We want a survey drone that flies on a wing but takes off and lands vertically. The buyers are mapping firms and inspection crews who work from field edges and forest clearings, usually one person with a van. They carry their own cameras and sensors, so it must lift 1.5 kg of payload. With the ordinary zoom camera on, it should stay up for two hours. Mapping speed is around 20 m/s, and nothing may come apart at 30 m/s. Keep it under 10 kg at take-off with the full payload.

Ready to fly, it has to stay within 2.8 m in width. For the van, no piece may be longer than 1.4 m. Wings, tail, batteries and camera must come off by hand, because tools get lost in the grass. They land on stubble, so leave at least 60 mm of air under a level camera. It works in drizzle and dust: IP43. And there must be a stop button that a person can reach without putting an arm through a propeller's path.

We expect to build 200 a year. I'd like parts and assembly at no more than €9,000 each, and I don't want a large tooling bill at that volume, so spend on moulds only where they really earn it. How it lifts, what it's made of and who makes the pieces is up to you. Tell me plainly what still has to be proven in the air.

## Design

Coordinates: x from the centreline toward the left wingtip, y aft from the nose, z up from the ground, in mm.

**What two hours and 1.5 kg demand**

1. **Mass.** I budget 7.5 kg with batteries, plus 1.5 kg of payload: 9 kg, or 88 N. Load cases are a 3 g gust (265 N on the wing), a 3 g landing, and full tail deflection at 30 m/s.

2. **Energy.** Twelve pouch cells in two packs give 2 × 23.1 V × 12 Ah = 554 Wh. Over two hours that allows 277 W on average, so cruise drag decides the layout.

**Hovering without paying for it in cruise**

3. **Four rotors, two of which tilt.** Four fixed lift rotors on booms plus a pusher would need five motors, and would drag two booms and four idle propellers along. A tail-sitter saves motors but stands the payload on end at every landing. I put one 474 mm rotor at each end of the fuselage and a 238 mm rotor on each wingtip. The tips turn forward for cruise, and the body propellers park along the spine.

4. **The whole wingtip tilts.** If only the motor tilted, the fixed wing under it would block about a third of its disc. A tilting panel stands edge-on to the wash. It also gives roll control in cruise, so the wing needs no ailerons. The range of -15 to 105° leaves 15° each side of vertical for yaw in the hover.

5. **Thrust.** Full thrust is 2 × 46 + 2 × 22 = 136 N, 1.54 times the weight. Hovering therefore takes 1.05/1.54 = 0.68 N m on average from the lift motors, rated 0.75, and 0.36/1.54 = 0.23 N m from each tip motor, rated 0.25. The full payload hangs well forward, so the front lift motor then carries about 32 N: 1.05 × 32/46 = 0.73 N m, too close to its rating to count on while the masses are estimates.

**A wing that fits the van**

6. **Area.** A chord of 205 at the root and 138 at the pod gives 0.41 m². At 9 kg and 20 m/s the lift coefficient is 176.6/(1.225 × 0.41 × 400) = 0.88.

7. **Split at the fuselage.** A one-piece wing would be 2.3 m long. Each half is about 1.12 m and slides 150 mm onto a carbon joiner. A pin takes the twist, a sprung hook holds the wing on, and a plug mates by itself.

8. **Spar.** The most stressed section is the 17.9 × 16 carbon tube where its sleeve ends, at x 260. At 3 g, 98 N × 0.41 m = 40 N m over 204 mm³ gives about 198 MPa, moderate for carbon tube. Foam cores support the 1 mm skins.

**Turning the tips inside a 21 mm wing**

9. **Bearings.** A common 12 × 21 bearing would fill the wing's whole thickness. I use 10 × 15 × 4 bearings, 66 apart, in a milled aluminium block 17 high. The steel shaft is bored 7 for the motor's supply and data. At its weakest groove, 22 N × 102 mm over 40 mm³ gives 56 MPa.

10. **Drive.** The rotor's axis lies 4.5 above the tilt axis, so full thrust asks for only 0.10 N m. The servo gives 1.2 N m rated and 2.3 peak through a 1:1 gear pair; the rest is for air loads in transition.

**A fuselage sized by its cells**

11. **Two packs in line.** One large pack would sit across the wing joiner. Two, centred at y 284 and 592, leave the middle to joiner and electronics. Six cells side by side take 64.7, and case, bay, frame and shell bring the fuselage to 90.

12. **Formed skins on a flat frame.** Twelve skins per aircraft are 2,400 a year. Laying them up in glass cloth would be lighter and stiffer, but the hand work goes against the €9,000. I form ABS sheet in female tools. Loads go into 19 plates of 2 mm phenolic laminate, most of them tabbed and bonded; carbon plate would cost more.

13. **Legs.** The feet stand at y 310 and 630. With the centre of mass at y 433, midway between the body rotors, a 3 g landing puts 51 N on each rear leg. With the full payload it lies near y 408, and the front leg takes 265 × 222/320 = 184 N. A bonded brace round the front socket passes drag into the shells.

14. **Tailplane.** Each half turns as a whole on a 6 mm shaft at y 1180. Its quarter-chord line runs from y 1173 at the root to 1183 at x 180, so the hinge moment stays small until the tail stalls. At full deflection and 30 m/s it must still be worked out against the servo's 0.4 N m.

15. **Camera mount.** A hand-turned ring, M52 × 1.5, holds the gimbal. Four rubber mounts isolate it.

16. **Stop button.** It sits on the spine at y 480. The discs end at y 280 and begin again at y 587. As drawn, the power board's latch cuts the drives only after a 3 s hold, too long beside a turning propeller. It must be changed to cut them at the first press, and to ignore a contact that closes for less than 30 ms: one shaken by a lift rotor, at some 86 turns a second in the hover, closes for half a turn, about 6 ms. Only a fresh press, held for 3 s, may then connect the drives again, so a second jab can't undo the stop.

**Making 200 a year**

- Shells and skins: ABS, formed and trimmed. The fuselage's top and belly lean 2°, so that each half leaves its tool.
- Decks and formers: laminate, routed flat.
- Wingtips, legs, root ribs, hatches, tail fittings: PA12 printed from powder, with no tools. Hollow pieces need powder outlets.
- Battery bays, cases, lids and latches: moulded in PC-ABS. Thin walls, sprung arms and 400 to 800 pieces a year earn the moulds. Tip propellers are moulded in glass-filled nylon.
- Wing cores: rigid foam, moulded with drafted cable channels.
- Motor seats, propeller hubs, cowls, lock ring: aluminium, turned. Tilt blocks are milled, the gimbal's arm is investment cast.
- Pod covers and heat sinks: sawn from extrusions that also cool the drivers.
- Bought: motors, servos, cells, bearings, carbon tubes, lift propellers, cameras, radio, sensors, connectors.

**Wiring**

- Heavy wires run under the deck from the packs to a central power board, then to four drivers. Full throttle takes 2,330 W at the shafts; the packs give 2 × 70 A × 23.1 V = 3,230 W.
- Wing leads lie behind the spar, with slack to draw the tilt unit out.

**Assembly and service**

1. Bond deck, bulkheads, side plates and leg blocks.
2. Fit power board, bays, lift drivers and harness while the frame is open.
3. Close the shells; add root pads, gimbal mount, lift motors and electronics tray.
4. Screw on spine cover, hatches and liner; plug in the legs.
5. Build each wing round its spar, close the skins, slide in the tilt unit, clamp on the tip.
6. Build the tail round its frame, and the gimbal from its mounting head down to the camera.
7. For service, two screws release a tilt unit once its tip is off, belly hatches reach the lift drivers and the rear motor's plugs, and the gimbal bay's liner comes off for the front motor's.

**Check against the brief**

- Payload 1.5 kg: met on thrust, 1.54 times the weight at 9 kg, but not shown for a lasting hover. The front motor needs 0.73 of its 0.75 N m and the tip motors 0.23 of 0.25; weighed masses must confirm this, or the motors must grow.
- Take-off mass under 10 kg: budgeted at 9 kg, but not shown until the pieces are summed and confirmed on the scales.
- Two hours: to be tested. Every hover eats into the 277 W average, and cruise drag, the electronics' draw and a reserve must first be set against it.
- 20 m/s: to be tested. At a maximum lift coefficient of 1.2, the full load stalls near 17 m/s. That leaves 1.2/0.88 = 1.36 g for turns and gusts, so a bank limit must be worked out.
- 30 m/s: to be tested. The spar holds by calculation, but the tail shaft at its cross-pin holes and the bonded joints are not worked out, and soft ABS skins make flutter a question. All three need their sums before that flight, and so does the tail servo's load at full deflection.
- Width under 2.8 m: met, 2.50 m over the propellers.
- Pieces under 1.4 m: met; the longest is the fuselage, 1.26 m with propellers parked lengthwise.
- Off by hand: met for wings, tail, packs and gimbal.
- 60 mm under a level camera: met, 78.
- Landing on stubble: missed for standing safely. With the full payload, a slope or a side gust can tip it over its single front leg.
- IP43: missed as drawn. Gaps of up to 1.8 mm round the lock buttons admit a 1 mm wire, and must be sealed before the test. Vents have foam screens and the motor cups drain overboard.
- Stop button: met for reach, 107 mm from the nearer disc, but missed for action until the latch cuts the drives at the first press. A stray knock will then cost a restart on the ground, and in the air the aircraft; a guard against that is still to be designed.
- €9,000: not costed. Formed skins, laminate plates and printed nylon serve it. The tooling bill isn't costed either; both need quotes.
- Still to be proven in the air: hovering in wind, the change to cruise and back, roll control by the tips, both speeds and the two hours.

Weak spots, all still open:

- The centre of mass moves from about 38% of the chord with the light camera to 25% with full payload, against a neutral point near 50%. These are estimates, and the light end has the smaller margin; both ends must be worked out before the first flight.
- I count on 0.05 N m from the gimbal's pitch motor, but one this small may hold only 0.015 to 0.02. I estimate the need at 0.01; the camera's imbalance and the motor's real torque must be settled, or a larger motor fitted.
- With one front leg, the line from front to rear foot passes only about 36 mm beside the centre of mass at full payload, so a slope or a side gust can tip it. Before release, two splayed front legs must replace it, with feet as far out as the rear ones; the nearest tipping line is then the front one, 408 − 310 = 98 mm away, at the cost of some drag, and of mass so far forward that the front lift motor's load must be worked out again. Still to be designed are their sockets, which need the room where the wires to the nose now pass on both sides of the single leg, a new way for those wires, and the screws that hold the legs through the front battery bay. The model doesn't have these legs yet.

design.py (build123d, millimetres) builds the pieces and their assembly, and ends with product, the parts list, where each made piece names the folder of its shop programs. Its other words: bodies: what moves as one, the first standing still; joins: how the copies of a body hold; joints: a tree, each at 0 in the pose drawn; stops: copies that meet at the end of a range; loops: pins that close a linkage; couples: gears, screws, belts and cables; springs: their two ends; cables: drawn only; order: each copy with the way it comes from, and how far; show: about six seconds of the product at work; limbs: a latch, tab or flap that bends as part of its piece; yearly: how many are made in a year; spec: the ratings, loads, sizes and flows of such a product; drives: what moves each axis; tools: tool points with their payload; balances: it walks, flies, swims or balances. Part 1 of 5:

FILE: design.py
"""X runs to the left wingtip, y aft from the nose, z up."""
import math
from bisect import bisect
from functools import cache
from itertools import accumulate

from build123d import *


# Rows: station y, half width, belly z, spine z, z of the widest line, fullness above and below it
SPINE = 273
JOINT_ROW = (985, 27.5, 198, 264, 232, 2.5, 2.5)
HULL = (
    (-6, 3, 238, 246, 242, 2, 2), (-4, 11, 225, 259, 242, 2, 2), (0, 19, 212, 274, 241, 2.1, 2), (8, 26, 199, 291, 239, 2.3, 2),
    (22, 33, 187, 306, 235, 2.5, 2.1), (43, 38.5, 176, 311, 229, 2.8, 2.4), (62, 41, 170, 298, 224, 2.9, 2.7), (78, 42, 166, 286, 219, 2.9, 3),
    (100, 43.5, 160, 279, 214, 3, 3.3), (140, 44.5, 151, 276, 207, 3.3, 3.7), (195, 45, 143, SPINE, 202, 3.5, 4.2), (300, 45, 137, SPINE, 202, 3.5, 4.4),
    (400, 45, 137, SPINE, 202, 3.5, 4.4), (500, 45, 139, SPINE, 202, 3.5, 4.4), (600, 45, 145, SPINE, 202, 3.5, 4.5), (680, 45, 153, SPINE, 202, 3.5, 4.5),
    (765, 42, 166, 269, 213, 3.1, 3.6), (788, 40.5, 170, 273, 217, 3, 3.4), (806, 39.5, 172, 286, 219, 3.2, 3.2), (824, 38.5, 175, 292, 221, 3.3, 3.1),
    (842, 37.5, 177, 287, 222, 3.3, 3), (860, 36, 180, 273, 224, 3, 3), (885, 34.5, 183, 266, 226, 2.7, 2.8), JOINT_ROW, (992, 27, 199, 264, 232.5, 2.5, 2.5))
CONE = (
    (978, 28, 197, 264, 231.5, 2.5, 2.5), JOINT_ROW, (1080, 20.5, 213, 263, 239, 2.3, 2.3), (1150, 16, 224, 263, 244, 2.2, 2.2), (1220, 13.5, 231, 262, 247, 2.1, 2.1),
    (1268, 11.5, 235, 261, 248, 2, 2), (1279, 9, 238, 258, 248, 2, 2), (1283, 5.5, 242, 254, 248, 2, 2), (1284, 3, 245, 251, 248, 2, 2))
SECTIONS = {HULL: 80, CONE: 44}
FIN = ((255, 1080, 197, 7.5), (266, 1093, 184, 7.5), (285, 1111, 166, 7.5), (318, 1131, 146, 7.3), (365, 1155, 122, 7), (392, 1173, 104, 6.8), (403, 1186, 91, 6), (407, 1197, 80, 3.5))  # z, nose y, chord, half thickness
HULL_WALL, SKIN_WALL, SEAM, BOND, DRAFT = 1.2, 1, 0.09, 0.15, 2
TRAILING_EDGE = 1.1  # half thickness, two skins meet there
TAIL_JOINT = JOINT_ROW[0]
SCOOP = ((12, 177), (45, 192), (72, 201), (111, 207), (148, 203), (175, 189), (193, 165), (208, 132))  # y, z of the gimbal bay's roof
LINER_WALL = 1.2
INTAKE_Y, INTAKE_Z, INTAKE_D = 2, 266, 16
VENT_D, VENT_PITCH = 3.5, 7
LARGE_VENT, SMALL_VENT = ((3.5, 9), (9.5, 8), (15.5, 5)), ((3.5, 6), (9.5, 5))  # columns: x, number of holes
VENTS = ((249, LARGE_VENT), (450, LARGE_VENT), (776, SMALL_VENT), (843, SMALL_VENT))
SONAR_X, SONAR_Y, SONAR_D = 12, 389, 19
SPINE_ANTENNA_Y, FIN_ANTENNA_Y, FIN_ANTENNA_Z, ANTENNA_HOLE, ANTENNA_H, SPOT_FACE = 417, 1215, 408.5, 20, 50, 0.45
BUTTON_Y, BUTTON_HOLE = 480, 12.2
BELLY_HATCHES, HATCH_GAP = ((180, 521, 28, 152), (684, 884, 24, 200)), 0.3  # from y, to y, half width, top of the cut
HATCH_SCREW_IN, HATCH_PAD, LUG_LONG, LEG_BLOCK_SCREWS = 4.5, 2.9, 16, 20
LUG_LANDS = ((1, 4.5, 3, 4.2, -1.27), (1, 11.5, 2, 3.1, -1.33), (-1, 1, 4.2, 3.4, -1.26))  # they keep a hatch lug's bond line: side, from its heel, long, wide, top
LINER_SCREWS = ((78, 0.02), (151, 0.12))  # y, and the bond line below the lug's end
PORT_Y, PORT_Z = (425, 499), (145, 154)  # the data port's cover, low on the right side
PORT_FLOOR, PORT_RIM, DATA_PORT = -32, 1.7, (40, 6.5, 5.5)  # x of its recess's floor; the frame round it; the unit in it
SMA_D, SMA_PITCH, SMA_FLATS, SMA_Z = 6.35, 0.706, 8, (-11, -3, -1, 7.4)  # SMA bulkhead jack, 1/4-36 UNS; z in the base of its tail, its flange, its nut and its tip
SPINE_SCREWS = (27, 256)  # x, z; reached from the battery bays

# ---- Inner frame
PLATE, TAB, FRAME_X = 2, 12, 40.2
DECK_Z, GIMBAL_DECK_Z, REAR_DECK_Z, SIDE_TOP = 172, 240, 205, 225.5  # undersides; top edge
RADAR_FORMER_Y, NOSE_FORMER_Y, REAR_FORMER_Y = 20, 84, (806, 868)
RADAR, RADAR_Z, RADAR_EARS = (30, 30, 9), 242, 20.5
PLUG_WINDOW, HANGER_TAB_Z, STRAPS = (44, 40), 219, ((104, 198), (678, 762))  # in the deck, under the power board; the straps from y to y
STRAP, STRAP_PIPS = (16, 3.4, 0.28), (118, 145, 169, 190, 681, 743)  # wide, thick, bond line; y of the pips that keep that line
STANDOFF_HOLE, BOARD = 4.2, 1.6

# ---- Batteries: sizes in the bay's frame, z from the deck's top, but from the floor for hatch, release and catch; the plug toward +y
PACK_Y, BAY_HALF, PACK_HALF = (284, 592), (39.6, 79.5), (34, 77)
BAY_HIGH, BAY_WALL, BAY_FLOOR, PACK_Z, PACK_WALL, PACK_DRAFT = 51.5, 1, 1.2, 3.2, 1.4, 0.55
HATCH_Z, HATCH_HALF, LID_Z, LID_WALL = 250, 78.5, 76.5, 1.5
LID_CORNER = LID_WALL / 2  # the radius inside the lid
RELEASE_Y, RELEASE_Z, RELEASE_TOP, RELEASE_FOOT, CATCH_Z = -8, 226, 32, 26, 222
CATCH_PLAY, PACK_PLAY = 0.4, 0.3  # at the hook of a wing or the tail; under a pack, whose gasket lifts it against its hooks
LATCH_PEGS, LATCH_PEG_Z, PACK_PLUG_Y = (-4.5, 4.5), 10, 67
SOCKET_FLANGE, SOCKET_SCREWS, PLUG_SCREWS, PLUG_EARS = (50, 12, 2), 20, 23, 5  # the pack's sunk socket, and x of its screws; x of the deck plug's screws, and its ears' thickness
CELL, CELL_Y, CELL_PITCH, CELL_TABS = (10.7, 130, 68), -7, 10.8, (-55, 55)  # a cell as swollen at the end of its life
CELL_X, CELL_TAB, PACK_EARS, PACK_EAR = [(k - 2.5) * CELL_PITCH for k in range(6)], (0.9, 10), (-33, 10, 45), (34.4, 8)  # the board's ears: y; reach and length
FUSE, FUSE_LONG, GASKET_HIGH = (12, 72, 45), 41, 3
PACK_BOARD, PACK_KEY_Y, PACK_LAMPS_Y = (62, 130), -40, (-28, -22, -16, -10)
KEY_SEAL, KEY_SEAL_Y, KEY_SEAL_Z = (14, 42, 0.5), -26.5, 98.4
BULKHEAD_Y = [y + d for y in PACK_Y for d in (-82.2, 80.2)]
BAY_SCREWS, BAY_DRAINS = ((0, 24), (-24, -23), (24, -23)), ((-34, 52), (34, 52))

# ---- Legs
FOOT_Z, FOOT, LEG_WALL, LEG_ROOT_WALL, TANG_TOP = 4, (16, 9), 2, 4, 165
FRONT_LEG = ((FOOT_Z, 310, *FOOT), (35, 308.5, 27, 11), (90, 308, 36, 13), (125, 308, 38, 14), (136.8, 308, 42, 16))  # z, y, chord, thickness
REAR_LEG = ((30, 164, 614, 44, 13), (50, 156.5, 615, 40, 13), (77, 138, 616, 37, 12.5), (105, 112, 619, 33, 11.5), (120, 80, 623, 28, 10.5), (125, 42, 627, 22, 10), (125.5, FOOT_Z, 630, *FOOT))  # x, z, y, chord, thickness
TANG_X, TANG_BLEND = (14.2, 43.5), (54, 154.7, 26, 8)  # a rear leg's tang runs out through the shell, and fades into the leg at x, z, chord, thickness
SOCKET_FLOOR_X = 26  # the floor of a rear leg's socket ends here, where it is still 2 thick
FRONT_TANG, REAR_TANG, FRONT_LEG_Y, REAR_LEG_Y = (24, 9), (32, 12), PACK_Y[0] + BAY_SCREWS[0][1], PACK_Y[1] - BAY_SCREWS[1][1]
BRACE_Y, BRACE_Z, BRACE_FOOT_X = (-13, 24), (145.8, 149.5), 29.5  # the plate round the front leg's socket: y from the leg, z, and where its feet on the shells begin

# ---- Lift rotors
ROTORS = ((43, 265), (824, 252))  # y, underside of the motor seat
SEAT_D, SEAT_FLOOR, SEAT_RIM, SEAT_FLANGE_D, LIFT_PCD, LEAD_R = 59, 3, 23.5, 67, 25, 23
LIFT_MOTOR_D, LIFT_MOTOR_H, LIFT_SHOULDER = 54, 34, 50
HUB_D, HUB_SEAT, LIFT_HUB_H, CAP_H, HUB_SCREWS = 29, 7.5, 4.4, 2.5, 10
LIFT_SHAFT_D, LIFT_FLATS, MAGNET_Z = 6, 5, (-8.3, -5.3)  # the motor's shaft, and across the two flats at its end; the magnet under it
LIFT_POCKET = (LIFT_SHAFT_D - 0.1, LIFT_FLATS + 0.02)  # in the hub: clear of the shaft's end but for its flats
LIFT_FLATS_Z, LIFT_SHAFT_END, LIFT_SHAFT_THREAD = 5.5, 9.5, 7  # in the hub: where the flats begin, and the floor that bears on the shaft's end; depth of the shaft's M3
LEAD_ANGLE, GROMMET, DRAIN, DRAIN_D, DRAIN_LONG = 19, (3.4, 5.5, 7), (-19.5, 11), 4, (73, 80)  # between the leads; a grommet's bore, groove and flange; the seat's drain pipe
BULLET_D, BULLET_PITCH, BULLET_LONG, CLIP = 6, 7, (16, 8), (23, 9, 10)  # the motor leads' connectors: socket and plug, and the clip that holds three
LIFT_BLADE = ((9, 15, 4, 3, 0), (20, 19, 10, 3.6, 0), (38, 30, 20, 4, -0.5), (70, 41, 20, 3.8, -1), (130, 38, 13, 3, -1), (190, 28, 10, 2.1, -1.5), (224, 18, 8, 1.6, -2), (237, 8, 7, 1.3, -2.5))  # radius, width, pitch angle, thickness, rise
TIP_BLADE = ((6, 10, 20, 4.4, 0), (14, 11.5, 28, 4, 0), (28, 17, 30, 3.2, 0), (52, 22, 25, 2.6, 0), (85, 21, 19, 2, 0), (109, 15, 15, 1.5, 0), (119, 7, 14, 1.3, 0))

# ---- Wing: sizes in its own frame, whose x axis is the spar and the tilt axis
WING = Pos(0, 418, 234.5) * Rot(-1.5, 0, 0)
WING_ROWS = ((40, -61, 205, 15, 11), (300, -60, 201, 14.8, 10.8), (600, -56, 186, 14, 10), (850, -51, 167, 13.2, 9.2), (1020, -47, 151, 12.7, 8.7), (1131, -44, 138, 12, 8))  # x, nose y, chord, height above and below the seam
WING_SEAM, ROOT_X, WING_END, TIP_X, POD_X, POD_Z = -2, 48, 1019, 1020, 1131, 4.5
JOINER_HALF, SOCKET_END, SPAR_X, SPAR_D, SOCKET_D = 199.5, 260, (200, 895), 18, 20
CORE_X, CORE_TAIL, CORE_LEDGE, TIP_SPAR_X, TIP_SPAR_Y, TIP_SPAR_D = (104, 848), (122, 98), 5.5, (852, 1002), -19.3, 12
ROOM_DRAFT = 4  # of the rooms in the cores, along whose walls the mould's halves shut on each other
CABLE_WAY, SLACK_WAY, CROSS_WAY, SENSOR_WAY = (42, 62, 2.6), (486, 16), (366, 392), (524, -34, 5.8)  # in the cores: y, y, roof; from x, from y; x, x; to x, from y, roof
LOCK_PIVOT, ROOT_PLUG, ROOT_PIN, LOCK_REACH = (70, 25, 4), (55, -0.5), (83, -0.8), 9.8
PLUG, PACK_PLUG, LOCK_WIDE, LOCK_SWING, LOCK_SPRING_X = (22, 8), (30, 9), 10, 6.5, 23
WING_VENT, PROBE_X, PROBE_Z, PROBE_Y, AIRSPEED_X = (511, 34), 500, 1.5, (-122, -46), 420
ROOT_BLEND, TIP_BLEND = 2.2, ((33, 0, 0), (25, 0.7, 0.2), (18, 2.5, 0.7), (11, 5, 1.5), (3, 6, 2.6))  # at the fuselage; at the pod: from its axis, growth above and below
PAD_PEGS, BARBS, COMPASS = ((-40, -1), (115, -2)), 1.6, (20, 14, 5)

# ---- Tilt drive
MODULE, TEETH, BACKLASH, GEAR_X, GEAR_WIDE = 0.8, 20, 0.02, 937, 6
SERVO_Y, TILT_SPLINE, TAIL_SPLINE = MODULE * TEETH, (6, 25), (4, 15)  # the servos' outputs: across, teeth
BEARING_SEAT, SHAFT_D = 14.99, 9.98  # N7, and ground to slide in, for bearings 6700
BLOCK_X, BLOCK_HALF, BLOCK_SCREWS, BEARING_X, SHAFT_END, SHAFT_FLAT = (944, 1016), 8.5, 12.5, (944, 1010), 1053, 4.4
TIP_HUB_X, TIP_HUB, TIP_HUB_SLIT, PINCH, PINCH_GROOVE = 1038, ((-13, 13), (-7.5, 10.5), (-7.5, 7.5)), 2, (7, 6), 3.2  # the clamp's middle and its x, y, z; its screws' x and y
SERVO_X, SERVO_SIDES, SERVO_PILOT, SERVO_SCREWS = (948, 986), (10.6, 40), (10, 2.5), ((27, -3.3), (27, 3.3))  # the servo's case in x and y; the boss round its output; y, z of the screws in its face
CHEEK_Y, CHEEK_HALF = 31, 7.5  # the block's cheek, whose reamed bore takes that boss and so sets the gears' centre distance
CRADLE_X, CARTRIDGE_SCREWS = 850, ((-24, -0.5), (54, -0.5))
TILT, STOP_R, STOP_D, STOP_ANGLES = (-15, 105), 9, 2.5, (-45, 135)
STOP_PINS = [(STOP_R * math.cos(math.radians(a)), STOP_R * math.sin(math.radians(a))) for a in STOP_ANGLES]

# ---- Pods: y in the wing's frame
POD_D, POD_WALL, POD_NOSE, POD_Y, COVER_Y, COVER_SCREWS_Y, COVER_SCREW_ANGLE = 36, 1.2, 2.5, (-46, 95), (-41, 62), (-28, 37), 68
COWL_D, COWL_LONG, COWL_FLOOR, TIP_MOTOR_D, TIP_MOTOR_H = 31.4, 21, 2.5, 28, 35.5
COWL_COLLAR, COWL_GROOVES = (34, 4), (14, 17.5)
TIP_MOTOR_SCREWS, TIP_LEAD, SLEEVE_D, COWL_SPIGOT = ((8, 0), (-8, 0), (0, 9.5), (0, -9.5)), (-10, -6.4), 5, (8, 5)
COWL_VENT_D, COWL_VENT_Z, COWL_VENTS = 5, 9, (25, 55, 85, 115)  # outlets for the motor's cooling air, on top
ADAPTER_H, TIP_HUB_D, TIP_BLADE_Z, TIP_HUB_TOP, SPINNER_H, TOMMY = 9, 17, 18.2, 23.2, 14, (2, 9)  # the spinner's tommy hole: across, z at the foot of the dome
ADAPTER_PCD, SPIGOT_D, SPIGOT_TOP, STUD_TOP, DRIVE_PIN_Z = 15, 8, 21, 29.2, 10.5
DRIVER, DRIVER_SCREWS, DRIVER_ENDS, POD_DRIVER_Y, SINK_X = (76, 23), 35, (-45.5, 49.5), 10, 8
DRIVER_CANS, CAN_WINDOW = (42.7, 5.5), (25, 13)  # its two capacitors, and their room in a deck
PAD, PAD_FREE = 1, 1.2  # a thermal pad as squeezed and as cut
LIFT_DRIVERS, SINK_SCREWS, SINK_DROP = ((244, DECK_Z), (741, REAR_DECK_Z)), (16.5, 30), 14  # y, the deck it hangs from

# ---- Tail
TAILPLANE = ((12, 1139, 136, 6.5), (100, 1142, 133, 6.3), (180, 1152, 123, 5.7), (230, 1168, 107, 4.7), (253, 1192, 83, 3.3), (264, 1226, 49, 1.7), (268, 1262, 13, 1.2))  # x, nose y, chord, half thickness
TAIL_AXIS, TAILPLANE_ROOT, TAIL_SHAFT_HALF, TAIL_RANGE = (1180, 248), 19, 100, 25
TAILPLANE_PIN_X, FIN_WEB_TOP = 60, 385
TAIL_SERVO, TAIL_SERVO_SCREWS, CRANK, CRANK_X, TAIL_BEARING_X = (1113, 243), (-19.5, 8.5), 10, 6, 8.6
BOOM_Z, BOOM_Y, BOOM_D, TAIL_PLUG_Z, TAIL_PIN, TAIL_LOCK = 251, (948, 1088), 12, 214, (-16, 232), (16, 234)
LINK_LONG = math.dist(TAIL_AXIS, TAIL_SERVO)
SERVO_HATCH = ((1089, 230), (1136, 230), (1198, 233.2), (1198, 241.2), (1136, 241.2), (1136, 252), (1089, 252))  # y, z on the left side; it runs on under the tailplane, past the link's rear pivot
SERVO_HATCH_X, SERVO_HATCH_SCREWS, LINK_BUSH = 7, ((1130, 243, 0.3), (1192.5, 237.3, 1)), (4, 3)  # the screws: y, z, how far sunk

# ---- Gimbal
PAN_Y, PITCH_Y, CAMERA_Z = 115, 90, 106
DAMPERS, DAMPER_H, MOUNT_Z, SOCKET_PCD = (29, 21), 16, 204, 34
RING_D, RING_THREAD, HEAD_D, HEAD_Z, PAN_MOTOR_Z = 58, 52, 47, 185, 196
GIMBAL_MOTOR, PITCH_MOTOR = (35, 14, 22, 2.5), (28, 8.5, 16, 2)  # across, high, screw circle, thread
PITCH_JOURNAL = 3.97  # a sliding fit in the bearing 684
PAN_CUP, ROLL_CUP, STRUT = (41, 171, 184.5), (44, 160, 184), ((133, 178), (178, 124))  # across, from, to; y, z of its ends
STRUT_SECTION, CHANNEL, ARM_COVER = (19, 9), (9, 7), (11, 1)  # wide, deep
ROLL_MOTOR_Y, YOKE_X, YOKE_Y, YOKE_HIGH, YOKE_END_D = 172, (36.5, 43), (149.5, 158), 22, 29
CAMERA, CAMERA_WALL, CAMERA_Y, LENS, WIDE_LENS, LENS_D = 56, 2, (48, 138), (-2.5, 3.5), (20, -20), 46
ZOOM_SCREWS_Y, BACK_SCREW_Y, GIMBAL_BOARD, GIMBAL_BOARD_Y, GIMBAL_BOARD_SCREWS = (72, 108), 134, 47, 130, 20

# ---- Avionics
POWER_BOARD, POWER_Y, POWER_SCREWS, SPACER_H = (66, 112), 440, (28, 50), 26
FLIGHT_BOARD, FLIGHT_Y, FLIGHT_SCREWS = (64, 66), 404, (27, 28)
POWER_Z = DECK_Z + PLATE + 6
TRAY_Z = POWER_Z + BOARD + SPACER_H
FLIGHT_Z = TRAY_Z + PLATE + 4
IMU_Y, RTK_Y, ADSB_Y, RADIO_Y, MODULE_SCREWS = 462, 408, 490, 456, 15
SONAR_EARS, RADIO_EARS, ANGLE_BOARD, ANGLE_SCREWS = 17, 38, (40, 14), 16
SONAR_SCREWS, RADIO_SCREWS = [(0, SONAR_Y + d) for d in (-SONAR_EARS, SONAR_EARS)], [(0, RADIO_Y + d) for d in (-RADIO_EARS, RADIO_EARS)]
# Wire pads (plus, minus) and plugs, in each board's own frame
POWER_PADS = {"front pack": ((15, -50), (-15, -50)), "front driver": ((26, -40), (-26, -40)), "rear pack": ((15, 50), (-15, 50)), "rear driver": ((-26, 40), (26, 40)),
              "left wing": ((27, 26), (27, 33)), "right wing": ((-27, 26), (-27, 33))}
POWER_HOLES = {"pack": 4.4, "driver": 3.75, "wing": 3}
POWER_PLUGS = {"left wing": (26, 12), "right wing": (-26, 12), "flight": (14, 1), "button": (23.5, 1), "rtk": (-3, -30), "adsb": (-3, 38)}
POWER_PLUGS_BELOW = {"front driver": (13, -7), "front pack": (0, -7), "gimbal": (-13, -7), "radio": (0, 5), "radar": (-13, 5), "rear driver": (13, 17), "rear pack": (0, 17), "tail": (-13, 17), "sonar": (0, -51)}
FLIGHT_PLUGS = {"power": (14, 26), "imu": (0, 26), "gps": (-14, 26)}
DRIVER_PADS, DRIVER_PHASES, DRIVER_PLUGS = ((-40, -7.5), (-40, 7.5)), ((18, 7), (18, 0), (18, -7)), {"bus": (-31.5, 6.5), "sensor": (-31.5, -7)}
PACK_PADS, PACK_DATA, ANGLE_PLUG = ((20, 46), (-9, 46)), (11, -14), (-8.3, 3.2)
GIMBAL_PLUGS = {"trunk": (19, 0), "zoom": (0, -19), "wide": (10, -19)}


# ================================================================ Modelling aids
CUT = Mode.SUBTRACT


def seat(at, way, x_dir=None):
    """The place whose z axis points along way."""
    return Location(Plane(at, x_dir=x_dir, z_dir=way))


def spot(place, *point):
    return tuple((place * Pos(*point)).position)


def corners(x, y, centre=(0, 0)):
    return [(centre[0] + i * x, centre[1] + j * y) for j in (-1, 1) for i in (-1, 1)]


def circle_of(d, count, start=0):
    return [(d / 2 * math.cos(a := math.radians(start + 360 * k / count)), d / 2 * math.sin(a)) for k in range(count)]


def cylinder(d, a, b):
    return Solid.make_cylinder(d / 2, (Vector(b) - Vector(a)).length, Plane(a, z_dir=Vector(b) - Vector(a)))


def cuboid(xs, ys, zs, r=0, along=Axis.Z):
    box = Solid.make_box(xs[1] - xs[0], ys[1] - ys[0], zs[1] - zs[0], Plane((xs[0], ys[0], zs[0])))
    return box.fillet(r, box.edges().filter_by(along)) if r else box


def rod(d, a, b, mode=Mode.ADD):
    add(cylinder(d, a, b), mode=mode)


def bar(xs, ys, zs, r=0, along=Axis.Z, mode=Mode.ADD):
    add(cuboid(xs, ys, zs, r, along), mode=mode)


def holes(d, points, z0, z1):
    add([cylinder(d, (x, y, z0), (x, y, z1)) for x, y in points], mode=CUT)


def both(v):
    return (-v, v)


def pair(x, y=0):
    return [(v, y) for v in both(x)]


def polygon(points, plane=Plane.XY, r=0):
    face = Face(Wire.make_polygon([(*p, 0) for p in points]))
    return plane * (face.fillet_2d(r, face.vertices()) if r else face)


def lathe(*points, mode=Mode.ADD):
    """A revolve about z of the outline (radius, z)."""
    revolve(polygon(points, Plane.XZ), Axis.Z, mode=mode)


def prism(face, way):
    return Solid.extrude(face, Vector(way))


def countersink(d, place):
    """The room for an ISO 10642 screw whose head lies flush at that place."""
    return place * Solid.revolve(polygon([(0, 1), (1.12 * d, 1), (1.12 * d, 0), (d / 2 + 0.2, 0.2 - 0.62 * d), (d / 2 + 0.2, -3.5), (0, -3.5)], Plane.XZ), 360, Axis.Z)


def drafted(half, r, z0, z1, floor=0.0):
    """A box with round corners that widens upward; floor is the radius round its bottom."""
    grow = (z1 - z0) * math.tan(math.radians(PACK_DRAFT))
    faces = [polygon([(i * (half[0] + g), j * (half[1] + g)) for i, j in ((-1, -1), (1, -1), (1, 1), (-1, 1))], Plane.XY.offset(z), r + g) for z, g in ((z0, 0), (z1, grow))]
    box = Solid.make_loft([f.outer_wire() for f in faces], ruled=True)
    return box.fillet(floor, box.faces().sort_by(Axis.Z)[0].edges()) if floor else box


# ================================================================ Lofted bodies
@cache
def even(rows, count):
    """Rows at even steps, on curves through the given ones that never overshoot them."""
    steps = [math.hypot(b[0] - a[0], max(abs(v - u) for u, v in zip(a[1:4], b[1:4]))) for a, b in zip(rows, rows[1:])]
    rates = [[(v - u) / h for u, v in zip(a, b)] for a, b, h in zip(rows, rows[1:], steps)]
    slopes = [rates[0], *([2 * p * q / (p + q) if p * q > 0 else 0 for p, q in zip(a, b)] for a, b in zip(rates, rates[1:])), rates[-1]]
    out = []
    for i in range(count):
        s, k = i * sum(steps) / (count - 1), 0
        while k < len(steps) - 1 and s > steps[k]:
            s, k = s - steps[k], k + 1
        t, h = s / steps[k], steps[k]
        out.append(tuple((1 + 2 * t) * (1 - t) ** 2 * a + t * (1 - t) ** 2 * h * p + t * t * (3 - 2 * t) * b + t * t * (t - 1) * h * q
                         for a, b, p, q in zip(rows[k], rows[k + 1], slopes[k], slopes[k + 1])))
    return tuple(out)


def between(table, x):
    """The row at x, straight between its neighbours."""
    k = min(max(bisect([r[0] for r in table], x), 1), len(table) - 1)
    a, b = table[k - 1], table[k]
    return tuple(u + (v - u) * (x - a[0]) / (b[0] - a[0]) for u, v in zip(a, b))


@cache
def inset(rows, wall):
    """Close rows of the surface that lies a wall further in."""
    fine, sides = even(rows, 600), []
    for i, way in ((1, 1), (2, -1), (3, 1)):
        slopes = [math.atan2(way * (b[i] - a[i]), b[0] - a[0]) for a, b in zip([fine[0], *fine], [*fine[1:], fine[-1]])]
        sides.append([(r[0] + wall * math.sin(s), r[i] - way * wall * math.cos(s)) for r, s in zip(fine, slopes)])
    return tuple((y, half, between(sides[1], y)[1], between(sides[2], y)[1], *r[4:]) for (y, half), r in zip(sides[0], fine))


def hull_points(row, count=20):
    """Points (x, z) of half a section from belly to spine. It leans toward the seam for draft."""
    _, half, z0, z1, mid, above, below = row
    fine = []
    for k in range(401):
        t = math.pi * (k / 400 - 0.5)
        high, power = (z1 - mid, above) if t > 0 else (mid - z0, below)
        x = half * math.cos(t) ** (2 / power) if 0 < k < 400 else 0
        fine.append(Vector(x, mid + math.copysign(abs(math.sin(t)) ** (2 / power), t) * (high - math.tan(math.radians(DRAFT)) * x)))
    run = [0, *accumulate((b - a).length for a, b in zip(fine, fine[1:]))]
    spots = [(bisect(run, s := run[-1] * k / count) - 1, s) for k in range(1, count)]
    return [fine[0], *(fine[i] + (fine[i + 1] - fine[i]) * ((s - run[i]) / (run[i + 1] - run[i])) for i, s in spots), fine[-1]]


def half_width(y, z, wall, rows=HULL):
    return between([(p.Y, p.X) for p in hull_points(between(inset(rows, wall), y), 80)], z)[1]


def belly(x, y, wall=0.0):
    return Vector(x, y, between([(p.X, p.Y) for p in hull_points(between(inset(HULL, wall), y), 80)[:25]], abs(x))[1])


def on_belly(x, y, wall, wide=10, long=10):
    """The place that lies on the belly over that patch, with z inward and y aft."""
    across, along = belly(x + wide / 2, y, wall) - belly(x - wide / 2, y, wall), belly(x, y + long / 2, wall) - belly(x, y - long / 2, wall)
    return seat(belly(x, y, wall), across.cross(along), along.cross(across.cross(along)))


def hull_edge(points, plane):
    lean, step = math.tan(math.radians(DRAFT)), (points[1] - points[0]).length
    return plane * Edge.make_spline(points, [Vector(way, lean) * step for way in (1, -1)], parameters=list(range(len(points))), scale=False)


def station(y):
    return Plane.XZ.offset(-y)


@cache
def hull_body(rows, wall=0.0, past=3.0):
    """The left half of the body through rows, reaching past the seam; with a wall, the room in it."""
    wires = []
    for row in even(inset(rows, wall) if wall else rows, SECTIONS[rows]):
        edge = hull_edge(hull_points(row), station(row[0]))
        a, b, flare = edge @ 0, edge @ 1, past * math.tan(math.radians(DRAFT))
        back = [b, b + Vector(-past, 0, flare), a + Vector(-past, 0, -flare), a]
        wires.append(Wire([edge, *(Edge.make_line(p, q) for p, q in zip(back, back[1:]))]))
    return Solid.make_loft(wires)


def hull_face(row, plane=Plane.XY, relief=0.0):
    """A whole section. relief draws its flat sides in, so that it bears at the four shoulders."""
    points = hull_points(row)
    ways = [Vector(1, 0), *((b - a).normalized() for a, b in zip(points, points[2:])), Vector(-1, 0)]
    points = [p + Vector(-w.Y, w.X) * relief * (w.X ** 2 - w.Y ** 2) ** 2 for p, w in zip(points, ways)]
    edge = hull_edge(points, Plane.XY)
    return plane * Face(Wire([edge, edge.mirror(Plane.YZ)]))


def former_face(rows, y0, y1, plane=Plane.XY, gap=0.07, relief=0.25):
    """The outline of a former that is bonded into the shells between two stations."""
    wall = HULL_WALL if rows is HULL else SKIN_WALL
    a, b = (between(inset(rows, wall + gap), y) for y in (y0, y1))
    return hull_face((y0, min(a[1], b[1]), max(a[2], b[2]), min(a[3], b[3]), *((u + v) / 2 for u, v in zip(a[4:], b[4:]))), plane, relief)


def mid_hull(y0, y1, wall=0.0, z=0.0):
    """The fuselage's constant upper section, as a prism between two stations, lowered by z."""
    return prism(hull_face(between(inset(HULL, wall), 400), station(y0)), (0, y1 - y0, 0)).moved(Pos(0, 0, -z))


def foil(chord, up, down, tail=TRAILING_EDGE, wall=0.0, end=1.0, count=14):
    """Points (along the chord, height) of an aerofoil from its lower tail round the nose; with a wall, of the room in it."""
    shape = lambda u: 2.969 * u ** 0.5 - 1.26 * u - 3.516 * u ** 2 + 2.843 * u ** 3 - 1.036 * u ** 4
    sides = []
    for high, way in ((down, -1), (up, 1)):
        at = lambda u: Vector(chord * u, (high - 0.3 * tail) * shape(u) + tail * u)
        points = []
        for k in range(1, count + 1):
            u = (k / count) ** 2 * min(end, 1 - wall / chord)
            ahead = (at(u + 1e-6) - at(u - 1e-6)).normalized()
            points.append(at(u) + Vector(ahead.Y, -ahead.X) * wall)
        sides.append([(p.X, way * p.Y) for p in points])
    return [*sides[0][::-1], (wall, 0), *sides[1]]


def foil_wire(points, plane=Plane.XY):
    points = [plane.from_local_coords(p) for p in points]
    return Wire([Edge.make_spline(points, parameters=list(range(len(points)))), Edge.make_line(points[-1], points[0])])


def span_plane(x, y=0, z=0):
    return Plane((x, y, z), x_dir=(0, 1, 0), z_dir=(1, 0, 0))


def wing_points(x, wall=0.0, end=1.0, above=0.0, below=0.0):
    """The wing's section at x, as points (y, z); above and below thicken it."""
    _, nose, chord, up, down = between(even(WING_ROWS, 200), x)
    return [(nose + y, WING_SEAM + z) for y, z in foil(chord, up + above, down + below, wall=wall, end=end)]


@cache
def wing_body(x0, x1, wall=0.0):
    count = max(round((x1 - x0) / 110), 2)
    return Solid.make_loft([foil_wire(wing_points(x := x0 + (x1 - x0) * k / count, wall), span_plane(x)) for k in range(count + 1)])


def rib_face(x, plane=Plane.XY):
    """The outline of a rib whose outer face lies at x."""
    return Face(foil_wire(wing_points(x, SKIN_WALL + BOND, 0.88), plane))


def surface_body(rows, count, plane_of, wall=0.0):
    """The fin or half the tailplane, through rows (station, nose, chord, half thickness); with a wall, the room in it."""
    fine = even(rows, 200)
    if wall:
        near = list(zip([fine[0], *fine], fine, [*fine[1:], fine[-1]]))
        lean = [[wall * math.hypot(1, (b[i] - a[i]) / (b[0] - a[0])) for i in (1, 3)] for a, _, b in near]
        fine = [(s, y + dy, c - dy - wall, t - dt) for (s, y, c, t), (dy, dt) in zip(fine, lean) if t - dt > 0.4 and s < rows[-1][0] - 0.9 * wall]
    return Solid.make_loft([foil_wire(foil(c, t, t, TRAILING_EDGE - 0.8 * wall), plane_of(s, y)) for s, y, c, t in even(tuple(fine), count)])


def tailplane_body(wall=0.0):
    """The left half, about its hinge."""
    return surface_body(TAILPLANE, 26, lambda x, y: span_plane(x, y - TAIL_AXIS[0]), wall)


def fin_body(wall=0.0):
    return surface_body(FIN, 18, lambda z, y: Plane((0, y, z), x_dir=(0, 1, 0), z_dir=(0, 0, 1)), wall)


@cache
def tail_body(wall=0.0, top=FIN_ANTENNA_Z + 3):
    """The left half of the tail cone with fin and antenna boss, reaching past the seam; with a wall, the room in it."""
    boss = polygon([(0, 372 + 4 * wall), (4 - wall / 2, 372 + 4 * wall), (11.6 - wall, FIN_ANTENNA_Z - 6), (11.6 - wall, top + wall), (0, top + wall)], Plane.XZ)
    return hull_body(CONE, wall, 9 + wall).fuse(fin_body(wall), Solid.revolve(boss, 360, Axis.Z).moved(Pos(0, FIN_ANTENNA_Y) * Rot(0, 0, 180)))


def scoop_body(grow=0.0):
    """All that lies under the gimbal bay's roof, raised by grow."""
    line = Edge.make_spline([Vector(p) for p in SCOOP])
    points = [line @ (k / 16) + (line % (k / 16)).rotate(Axis.Z, 90) * grow for k in range(17)]
    under = [points[-1], Vector(points[-1].X, 100 - grow), Vector(points[0].X, 100 - grow), points[0]]
    return prism(span_plane(-60) * Face(Wire([Edge.make_spline(points), *(Edge.make_line(p, q) for p, q in zip(under, under[1:]))])), (120, 0, 0))


def oval(centre, way, chord, thick):
    return Plane(centre, x_dir=(0, 1, 0), z_dir=way) * Wire.make_ellipse(chord / 2, thick / 2)


def rear_leg_body(hollow=False):
    """If hollow, the room in it, which leaves a wall that thins toward the foot."""
    path = Edge.make_spline([Vector(r[0], 0, r[1]) for r in REAR_LEG], [Vector(1, 0, -0.25), Vector(0, 0, -1)])
    sizes, wires, start = [(-r[1], *r[2:]) for r in REAR_LEG], [], 0.12 * hollow
    for k in range(13):
        t, wall = start + (1 - start) * k / 12, hollow * (LEG_ROOT_WALL + (LEG_WALL - LEG_ROOT_WALL) * k / 12)
        p = path @ t - Vector(0, 0, hollow * (k == 12))
        _, y, chord, thick = between(sizes, -(path @ t).Z)
        wires.append(oval((p.X, y, p.Z), path % t, chord - 2 * wall, thick - 2 * wall))
    return Solid.make_loft(wires)


def blade_sections(rows, hand):
    """For each radius, the points (x, z) of a blade that points along -y. hand 1 turns anticlockwise seen from +z."""
    for r, wide, pitch, thick, rise in even(rows, 18):
        slope = math.tan(math.radians(pitch))
        yield r, [(-hand * (x - 0.4 * wide), rise + z - 0.15 * thick - (x - 0.4 * wide) * slope) for x, z in foil(wide, 0.65 * thick, 0.35 * thick, 0.42, count=8)]


def blade_body(rows, hand):
    return Solid.make_loft([foil_wire(points, station(-r)) for r, points in blade_sections(rows, hand)])


def gear_face():
    """An involute spur gear of 20 degrees, with a tooth on +x."""
    pitch, edges = MODULE * TEETH / 2, []
    base, tip, root = pitch * math.cos(math.radians(20)), pitch + MODULE, pitch - 1.25 * MODULE
    involute = lambda r: math.tan(a := math.acos(min(base / r, 1))) - a
    half = lambda r: (math.pi * MODULE / 2 - BACKLASH) / (2 * pitch) + involute(pitch) - involute(r)
    at = lambda r, a: Vector(r * math.cos(a), r * math.sin(a))
    radii = [root, *(base + (tip - base) * k / 4 for k in range(5))]
    for a in (2 * math.pi * k / TEETH for k in range(TEETH)):
        rise, fall, step = [at(r, a - half(r)) for r in radii], [at(r, a + half(r)) for r in radii[::-1]], 2 * math.pi / TEETH
        edges += [Edge.make_spline(rise), Edge.make_three_point_arc(rise[-1], at(tip, a), fall[0]), Edge.make_spline(fall),
                  Edge.make_three_point_arc(fall[-1], at(root, a + step / 2), at(root, a + step - half(root)))]
    return Face(Wire(edges))


def spline_points(spline, play=0.0):
    d, teeth = spline
    return [p for pair in zip(circle_of(d + play, teeth), circle_of(d - 0.5 + play, teeth, 180 / teeth)) for p in pair]


def mirrored(piece):
    with BuildPart() as other:
        add(piece.mirror(Plane.YZ))
    return other.part


# ================================================================ Places
BAYS = [Pos(0, PACK_Y[0], DECK_Z + PLATE), Pos(0, PACK_Y[1], DECK_Z + PLATE) * Rot(0, 0, 180)]
SEATS = [Pos(0, y, z) * Rot(0, 0, 180 * k) for k, (y, z) in enumerate(ROTORS)]
LIFT_MOTORS = [p * Pos(0, 0, SEAT_FLOOR) for p in SEATS]
HUBS = [p * Pos(0, 0, LIFT_SHOULDER) for p in LIFT_MOTORS]
SINKS = [Pos(0, y, z - SINK_DROP) * Rot(0, 0, turn) for (y, z), turn in zip(LIFT_DRIVERS, (90, -90))]
WINGS = [WING, WING * Rot(0, 180, 0)]  # what is the same piece on both sides is turned over for the right wing
OUTBOARD = lambda x, y=0, z=0: [WING * Pos(x, y, z) * Rot(0, 90, 0), WING * Pos(-x, y, z) * Rot(0, -90, 0) * Rot(0, 0, 180)]  # z outboard, x down
PODS = [WING * Pos(POD_X, 0, POD_Z), WING * Pos(-POD_X, 0, POD_Z) * Rot(0, 180, 0)]  # x outboard, y aft
COWLS = [WING * seat((side * POD_X, POD_Y[0], POD_Z), (0, -1, 0), (1, 0, 0)) for side in (1, -1)]
TIP_MOTORS = [p * Pos(0, 0, COWL_FLOOR) for p in COWLS]
ADAPTERS = [p * Pos(0, 0, TIP_MOTOR_H) * Rot(0, 0, 90) for p in TIP_MOTORS]
DRIVERS = [p * Pos(0, 0, PAD) for p in SINKS] + [p * seat((SINK_X - PAD, POD_DRIVER_Y, 0), (-1, 0, 0), (0, -1, 0)) for p in PODS]
LOCKS = [WING * Pos(LOCK_PIVOT), WING * Pos(-LOCK_PIVOT[0], *LOCK_PIVOT[1:]) * Rot(0, 0, 180), seat((TAIL_LOCK[0], TAIL_JOINT + LOCK_PIVOT[0] - ROOT_X, TAIL_LOCK[1]), (1, 0, 0), (0, 1, 0))]
PLUGS = [*(WING * seat((side * ROOT_X, *ROOT_PLUG), (-side, 0, 0), (0, 1, 0)) for side in (1, -1)), seat((0, TAIL_JOINT, TAIL_PLUG_Z), (0, -1, 0), (1, 0, 0))]
PINS = [*OUTBOARD(ROOT_X - 11, *ROOT_PIN), seat((TAIL_PIN[0], TAIL_JOINT - 11, TAIL_PIN[1]), (0, 1, 0))]
TAILPLANES = [Pos(0, *TAIL_AXIS), Pos(0, *TAIL_AXIS) * Rot(0, 180, 0)]
CRANKS = [seat((CRANK_X, *axis), (1, 0, 0), (0, 0, -1)) for axis in (TAIL_SERVO, TAIL_AXIS)]  # z outboard, x down the arm
ANTENNAS = [Pos(0, SPINE_ANTENNA_Y, SPINE - SPOT_FACE), Pos(0, FIN_ANTENNA_Y, FIN_ANTENNA_Z + SEAM)]
PAN = Pos(0, PAN_Y, 0)
GIMBAL_MOTORS = [seat((0, PAN_Y, PAN_MOTOR_Z), (0, 0, -1), (0, -1, 0)), seat((0, ROLL_MOTOR_Y, CAMERA_Z), (0, -1, 0), (0, 0, -1))]
PITCH_DRIVE = seat((YOKE_X[0], PITCH_Y, CAMERA_Z), (-1, 0, 0), (0, -1, 0))
TRUNNION = seat((-CAMERA / 2, PITCH_Y, CAMERA_Z), (-1, 0, 0))
FACE = seat((0, CAMERA_Y[0], CAMERA_Z), (0, -1, 0), (1, 0, 0))
GIMBAL_PCB = seat((0, GIMBAL_BOARD_Y + BOARD, CAMERA_Z), (0, -1, 0), (1, 0, 0))
DAMPER_PLATE_Z = GIMBAL_DECK_Z - DAMPER_H - PLATE
STRUT_PLACE, STRUT_LONG = seat((0, *STRUT[0]), Vector(0, *STRUT[1]) - Vector(0, *STRUT[0]), (-1, 0, 0)), math.dist(*STRUT)  # z down the strut, y out of its back
TIP_HUBS = [WING * Pos(x, 0, 0) for x in (TIP_HUB_X, -TIP_HUB_X)]
COMPASSES = [WING * Pos(-AIRSPEED_X, -22, SENSOR_WAY[2] - 0.1) * Rot(180, 0, 0), seat((-BOOM_D / 2 - 1.9, TAIL_JOINT + 40, BOOM_Z - 11), (-1, 0, 0), (0, 1, 0))]
LIFT_LEADS = [(LEAD_R * math.sin(math.radians(a)), LEAD_R * math.cos(math.radians(a))) for a in (-LEAD_ANGLE, 0, LEAD_ANGLE)]
DRAINS = [spot(p, *DRAIN, 0)[:2] for p in SEATS]
CLIPS = [Pos(0, BULKHEAD_Y[0] - CLIP[1] / 2, 207), Pos(9, REAR_FORMER_Y[1] - CLIP[1] / 2, 210)]  # behind the gimbal liner, and over the rear hatch
BULLETS = [[p * Pos(x, 0, BULLET_LONG[0] / 2 - 2) for x in (-BULLET_PITCH, 0, BULLET_PITCH)] for p in CLIPS]  # where socket and plug meet
PORT = seat((PORT_FLOOR, sum(PORT_Y) / 2, sum(PORT_Z) / 2 + 0.5), (-1, 0, 0), (0, 1, 0))


def hatch_screw(x, y, toward=1, sunk=0.15):
    """A sunk screw's head in the belly: z outward, x aft or forward."""
    return on_belly(x, y, 0) * Pos(0, 0, sunk) * Rot(180, 0, 90 * -toward)


def liner_screw(side, y, bond):
    """A sunk screw's head in the gimbal bay's roof: z outward, x square to the shell's side."""
    line = Edge.make_spline([Vector(0, *p) for p in SCOOP])
    t = between([((line @ (k / 100)).Y, k / 100) for k in range(101)], y)[1]
    along, inward = line % t, (line % t).rotate(Axis.X, 90)
    ends = [line @ t + along * d + inward * 4 for d in both(5)]
    a, b = (Vector(side * half_width(p.Y, p.Z - 3, HULL_WALL + bond), p.Y, p.Z) for p in ends)
    out = ((b - a).cross(inward) * side).normalized()
    return seat((a + b) / 2 - out * (LUG_LONG - HATCH_SCREW_IN) - inward * 3.9, -inward, out)


BLOCK_HATCH_SCREWS = [hatch_screw(x, FRONT_LEG_Y) for x in both(LEG_BLOCK_SCREWS)]
BELLY_LUGS = [hatch_screw(0, BELLY_HATCHES[k][end] - toward * HATCH_SCREW_IN, toward, sunk) for k, end, toward, sunk in ((0, 1, 1, 0.15), (1, 0, -1, 0.15), (1, 1, 1, 0.2))]
LINER_LUGS = [liner_screw(side, *row) for side in (1, -1) for row in LINER_SCREWS]
SERVO_HATCH_SEATS = [seat((half_width(y, z, sunk, CONE), y, z), (1, 0, 0)) for y, z, sunk in SERVO_HATCH_SCREWS]
SPINE_SEATS = [seat((x, y, SPINE_SCREWS[1]), (0, sense, 0)) for y, sense in ((BULKHEAD_Y[1] + PLATE, -1), (BULKHEAD_Y[2], 1)) for x in both(SPINE_SCREWS[0])]  # on the bulkheads' inner faces


# ================================================================ Fuselage shells
def vent_holes():
    return [(x, y + VENT_PITCH * (k - (count - 1) / 2)) for y, columns in VENTS for x, count in columns for k in range(count)]


def stadium(long, wide, plane):
    return polygon([(-long / 2, -wide / 2), (long / 2, -wide / 2), (long / 2, wide / 2), (-long / 2, wide / 2)], plane, wide / 2 - 0.2)


def window(ys, zs, r):
    return polygon([(ys[0], zs[0]), (ys[1], zs[0]), (ys[1], zs[1]), (ys[0], zs[1])], r=r)


def root_windows():
    """The ways through the fuselage's side for lock lever and plug, as faces (y, z) in the wing's frame."""
    (_, y, z), (v, w) = LOCK_PIVOT, ROOT_PLUG
    return [window((y - 6, y + 6), (z - 2.05, z + 6.2), 1.5), window((v - PLUG[0] / 2 - 0.15, v + PLUG[0] / 2 + 0.15), (w - PLUG[1] / 2 - 0.15, w + PLUG[1] / 2 + 0.15), 1.6)]


ROOT_HOLES = (((0, 0), SPAR_D + 0.1), (ROOT_PIN, 6.2))
ROOT_SIDE = Pos(WING.position.Y, WING.position.Z) * Rot(0, 0, WING.orientation.X)  # the wing's frame, seen from the side

def side_openings():
    """What the router cuts out of a shell from the side, as faces (y, z)."""
    (y0, y1), top, foot = (PACK_Y[0] - HATCH_HALF, PACK_Y[1] + HATCH_HALF), RELEASE_TOP / 2, RELEASE_FOOT / 2
    keys = [(spot(bay, 0, RELEASE_Y)[1] + y, z) for bay in BAYS for y, z in ((-top, HATCH_Z), (-foot, RELEASE_Z), (foot, RELEASE_Z), (top, HATCH_Z))]
    faces = {"spine hatch": polygon([(y0, 290), (y0, HATCH_Z), *keys, (y1, HATCH_Z), (y1, 290)], r=1.5)}
    for name, (y, z) in zip(("front", "rear"), ROTORS):
        faces[name + " motor rim"] = window((y - 48, y + 48), (z + SEAT_RIM, 325), 0)
    faces["leg socket"] = stadium(REAR_TANG[0] + 0.4, REAR_TANG[1] + 0.4, Plane((REAR_LEG_Y, TANG_TOP - REAR_TANG[1] / 2, 0)))
    faces["lock window"], faces["plug window"] = (ROOT_SIDE * f for f in root_windows())
    for name, (at, d) in zip(("joiner hole", "pin hole", "front peg hole", "rear peg hole"), (*ROOT_HOLES, *((at, 4) for at in PAD_PEGS))):
        faces[name] = ROOT_SIDE * Pos(at) * Face(Wire.make_circle(d / 2 + 0.1))
    return faces


SPINE_HOLES = [*((y, SEAT_D + 0.6, z + 15) for y, z in ROTORS), (INTAKE_Y, INTAKE_D, INTAKE_Z)]  # y, across, floor


def front_tang_face(play=0.0, z=0.0):
    return stadium(FRONT_TANG[0] + play, FRONT_TANG[1] + play, Plane((0, FRONT_LEG_Y, z), x_dir=(0, 1, 0), z_dir=(0, 0, 1)))


def belly_opening(k, less=0.0):
    y0, y1, half, top = BELLY_HATCHES[k]
    return cuboid(both(half - less), (y0 + less, y1 - less), (120, top), 5 - less)


@cache
def make_left_shell():
    with BuildPart() as shell:
        add(hull_body(HULL))
        add(hull_body(HULL, HULL_WALL, 4), mode=CUT)
        bar((SEAM, 60), (-20, TAIL_JOINT - BOND), (100, 330), mode=Mode.INTERSECT)
        add([scoop_body(LINER_WALL + SEAM), *(prism(span_plane(-5) * f, (60, 0, 0)) for f in side_openings().values())], mode=CUT)
        add([*(cylinder(d, (0, y, z), (0, y, 330)) for y, d, z in SPINE_HOLES), belly_opening(0), belly_opening(1)], mode=CUT)
    return shell.part


def port_face(more=0.0):
    """The data port's opening (y, z)."""
    return window(*((a - more, b + more) for a, b in (PORT_Y, PORT_Z)), 3 + more)


def make_right_shell():
    with BuildPart() as shell:
        add(make_left_shell().mirror(Plane.YZ))
        extrude(span_plane(-60) * port_face(), 32, dir=(1, 0, 0), mode=CUT)
    return shell.part


def make_port_frame():  # bonded inside the right shell
    with BuildPart() as frame:
        extrude(span_plane(-50) * port_face(PORT_RIM), 52.5 + PORT_FLOOR, dir=(1, 0, 0))
        add(hull_body(HULL, HULL_WALL + 0.1).mirror(Plane.YZ), mode=Mode.INTERSECT)
        extrude(span_plane(-50) * port_face(), 50 + PORT_FLOOR, dir=(1, 0, 0), mode=CUT)
        add(PORT * cuboid(both(DATA_PORT[0] / 2 + 0.1), both(DATA_PORT[1] / 2 + 0.1), (-4, 1), 1), mode=CUT)
    return frame.part


def make_port_cover():
    """A rubber plug, flush with the shell. It is a little wider at its back, where it grips and seals, and a fingernail lifts it at its rear end."""
    with BuildPart() as cover:
        loft([span_plane(x) * port_face(more) for x, more in ((PORT_FLOOR - 0.2, 0.15), (PORT_FLOOR - 11, -0.2))])
        add(hull_body(HULL).mirror(Plane.YZ), mode=Mode.INTERSECT)
        notch = (PORT_Y[1] + 1, sum(PORT_Z) / 2)
        add(Solid.make_cone(2.4, 3, 10, span_plane(PORT_FLOOR - 3.5, *notch).reverse()), mode=CUT)
    return cover.part


def make_strap(y0, y1):  # laps the spine's seam from inside, and lines up the two shells
    sections, roof = [], lambda y, gap: [(p.X, p.Y) for p in hull_points(between(inset(HULL, HULL_WALL + gap), y), 80)[:60:-1]]
    for y in (y0 + (y1 - y0) * k / 10 for k in range(11)):
        top = [(x, between(roof(y, STRAP[2]), abs(x))[1]) for x in (-STRAP[0] / 2, 0, STRAP[0] / 2)]
        sections.append(polygon([*top, *((x, z - STRAP[1]) for x, z in top[::-1])], station(y)))
    with BuildPart() as strap:
        loft(sections)
        for y in (y for y in STRAP_PIPS if y0 < y < y1):
            top = between(roof(y, 0.14), STRAP[0] / 4)[1]
            add([cylinder(4, (x, y, top - 1), (x, y, top)) for x in both(STRAP[0] / 4)])
    return strap.part


def make_front_strap():
    return make_strap(*STRAPS[0])


def make_rear_strap():
    return make_strap(*STRAPS[1])


def screw_pads(places):
    """A cover's pads and countersinks for its M2 screws."""
    add([p * cylinder(7, (0, 0, -0.6), (0, 0, -HATCH_PAD)) for p in places])
    add([countersink(2, p) for p in places], mode=CUT)


def insert_holes(places):
    add([p * cylinder(3, (0, 0, 0.1 - HATCH_PAD), (0, 0, -7.5)) for p in places], mode=CUT)


def make_hatch_lug():  # bonded across the belly's seam; it holds the insert for a hatch's screw
    heel = HATCH_SCREW_IN + 0.2
    with BuildPart() as lug:
        extrude(polygon([(0, -1.5), (7, -2), (7, -5), (-7, -5), (-7, -2)], span_plane(heel)), 15, dir=(1, 0, 0))
        for side, x, long, wide, top in LUG_LANDS:
            extrude(polygon([(0.2 * side, top), (wide * side, top - (wide - 0.2) * math.tan(math.radians(DRAFT))), (wide * side, -2), (0.2 * side, -2)], span_plane(heel + x)), long, dir=(1, 0, 0))
        bar((-HATCH_SCREW_IN, heel + 3), both(4.5), (-7, -HATCH_PAD))
        insert_holes([Pos()])
    return lug.part


def make_liner_lug():  # its end is bonded to the shell's side
    with BuildPart() as lug:
        bar((-HATCH_SCREW_IN, LUG_LONG - HATCH_SCREW_IN), both(5), (-7, -HATCH_PAD))
        bar((HATCH_SCREW_IN, LUG_LONG - HATCH_SCREW_IN), both(5), (-7, -1.6))
        insert_holes([Pos()])
    return lug.part


def make_gimbal_liner():
    """The roof of the gimbal bay, and the way to the front motor's screws and plugs, the radar and the dampers."""
    ring = lambda d: cylinder(d, (0, PAN_Y, 190), (0, PAN_Y, 220))
    with BuildPart() as liner:
        add([cuboid((22, 23.4), (40, 198), (140, 220)), ring(RING_D + 7)])  # rib and collar
        add(scoop_body(4.6), mode=Mode.INTERSECT)
        add(scoop_body(LINER_WALL))
        add([scoop_body(), ring(RING_D + 4)], mode=CUT)
        add(hull_body(HULL), mode=Mode.INTERSECT)
        screw_pads(LINER_LUGS[:2])
        split(bisect_by=Plane.YZ)
        mirror(about=Plane.YZ)
        holes(DRAIN_D + 0.5, DRAINS[:1], 185, 205)
    return liner.part


def belly_hatch(k, rib_x, *ribs):
    """Starts a piece of the belly, with its vents, and ribs between the stations given."""
    add(hull_body(HULL))
    add(hull_body(HULL, HULL_WALL, 4), mode=CUT)
    add(belly_opening(k, HATCH_GAP), mode=Mode.INTERSECT)
    for y0, y1 in ribs:
        foot = [(y, belly(rib_x + 0.75, y, HULL_WALL).Z) for y in (y0 + (y1 - y0) * j / 4 for j in range(5))]
        extrude(polygon([*((y, z - 0.6) for y, z in foot), *((y, z + 4.5) for y, z in foot[::-1])], span_plane(rib_x)), 1.5, dir=(1, 0, 0))
    holes(VENT_D, [p for p in vent_holes() if BELLY_HATCHES[k][0] < p[1] < BELLY_HATCHES[k][1]], 130, 195)
    split(bisect_by=Plane.YZ)
    mirror(about=Plane.YZ)


def make_front_hatch():
    """The way to the front driver, the sonar and the radio. The gimbal liner holds its front edge."""
    with BuildPart() as hatch:
        belly_hatch(0, 24.5, (214, FRONT_LEG_Y - 6), (FRONT_LEG_Y + 6, 514))
        add([scoop_body(LINER_WALL + SEAM), prism(front_tang_face(0.6, 130), (0, 0, 15))], mode=CUT)
        holes(SONAR_D, pair(SONAR_X, SONAR_Y), 130, 145)
        screw_pads([*BLOCK_HATCH_SCREWS, BELLY_LUGS[0]])
    return hatch.part


def make_rear_hatch():
    """The way to the rear driver, and to the rear motor's screws and plugs."""
    with BuildPart() as hatch:
        belly_hatch(1, 19, (692, 800))
        screw_pads(BELLY_LUGS[1:])
        holes(DRAIN_D + 0.5, DRAINS[1:], 165, 185)
    return hatch.part


def make_spine_cover():
    """The way to the avionics. It carries antenna and button, and lies on two bulkheads."""
    (y0, y1), (x, z), low = (PACK_Y[0] + HATCH_HALF, PACK_Y[1] - HATCH_HALF), SPINE_SCREWS, HATCH_Z + HATCH_GAP
    a, b = BULKHEAD_Y[1] + PLATE + 0.05, BULKHEAD_Y[2] - 0.05
    inside = [cuboid(both(18), (SPINE_ANTENNA_Y - 28, SPINE_ANTENNA_Y + 28), (SPINE - 3.7, SPINE), 8)]
    for side in (1, -1):
        inside += [cuboid(sorted((side * (x - 4.5), side * 39)), ys, (z - 4.5, SPINE)) for ys in ((a, a + 7), (b - 7, b))]
        inside.append(cuboid(sorted((side * 38.2, side * 39.4)), (a, b), (HATCH_Z - 2.4, SPINE)))  # a lip that sheds rain inside the shell's edge
    with BuildPart() as cover:
        add(mid_hull(y0, y1))
        add(mid_hull(y0 - 1, y1 + 1, HULL_WALL), mode=CUT)
        bar(both(50), (y0, y1), (low, 290), mode=Mode.INTERSECT)
        add([s & mid_hull(y0, y1, HULL_WALL / 2) for s in inside])
        add([p * cylinder(4, (0, 0, 0), (0, 0, -5.5)) for p in SPINE_SEATS], mode=CUT)
        for y, d, floor in ((SPINE_ANTENNA_Y, ANTENNA_HOLE + 0.1, 260), (SPINE_ANTENNA_Y, ANTENNA_HOLE + 3.5, SPINE - SPOT_FACE), (BUTTON_Y, BUTTON_HOLE, 260)):
            holes(d, [(0, y)], floor, 280)
    return cover.part


def screen_size(columns):
    return columns[-1][0] + 2.5, columns[0][1] * VENT_PITCH + 2


def make_screen(wide, long):  # open-cell filter foam behind the vents
    with BuildPart() as screen:
        bar(both(wide / 2), both(long / 2), (0, 2), 2)
    return screen.part


def make_large_screen():
    return make_screen(*screen_size(LARGE_VENT))


def make_small_screen():
    return make_screen(*screen_size(SMALL_VENT))


def make_wing_screen():
    return make_screen(43, 19)


def make_intake_screen():
    """An oval, whose rim lies on the nose round the intake. Its top is cut short for the motor's seat."""
    with BuildSketch() as screen:
        with Locations((0, -0.8)):
            Ellipse(INTAKE_D / 2 + 3.5, 19)
        split(bisect_by=Plane.XZ.offset(15), keep=Keep.BOTTOM)
    return flat(screen, 2)


def screen_places(size):
    """On the belly's inner face, over each half of the vents of that size."""
    wide, long = screen_size(size)
    return [on_belly(side * (0.6 + wide / 2), y, HULL_WALL, wide, long) for y, columns in VENTS if columns is size for side in (1, -1)]


def wing_screen_place(side):
    x, y = WING_VENT
    a, b = (Vector(side * x, *between(wing_points(x, SKIN_WALL)[14::-1], y + d)) for d in both(8))
    return WING * seat((a + b) / 2, (b - a).rotate(Axis.X, 90), (1, 0, 0))


INTAKE_SCREEN = Pos(0, 5, 278.5) * Rot(-114, 0, 0)


@cache
def make_left_root_pad():
    """Blends the wing into the fuselage; two pegs place it on the shell."""
    section = lambda x, flare: Face(foil_wire(wing_points(ROOT_X, -flare), span_plane(x)))
    with BuildPart() as pad:
        loft([section(ROOT_X - BOND - 6 * t, ROOT_BLEND * t * t) for t in (0, 0.4, 0.8, 1.2)])
        add(mid_hull(300, 620, -SEAM).moved(WING.inverse()), mode=CUT)
        for y, z in PAD_PEGS:
            rod(3.9, (42.8, y, z), (46, y, z))
        add([prism(span_plane(35) * f, (20, 0, 0)) for f in root_windows()], mode=CUT)
        for (y, z), d in ROOT_HOLES:
            rod(d + 0.2, (35, y, z), (55, y, z), CUT)
    return pad.part


def make_right_root_pad():
    return mirrored(make_left_root_pad())


# ================================================================ Inner frame: flat plates, tabbed into each other
def tabs(points, upright=False):
    """Tongues on an edge of the sketch, with a relief at each root."""
    with Locations(*(Location((*p, 0), 90 * upright) for p in points)):
        Rectangle(TAB, 2 * PLATE - 0.2)
        with Locations((-TAB / 2 - 1, 0), (TAB / 2 + 1, 0)):
            Circle(1.15, mode=CUT)


def mortises(points, upright=False):
    with Locations(*points):
        SlotCenterToCenter(TAB + 0.2, PLATE + 0.2, rotation=90 * upright, mode=CUT)


def openings(points, wide, high=None, r=4):
    """Round holes, or with a height, windows."""
    with Locations(*points):
        RectangleRounded(wide, high, r, mode=CUT) if high else Circle(wide / 2, mode=CUT)
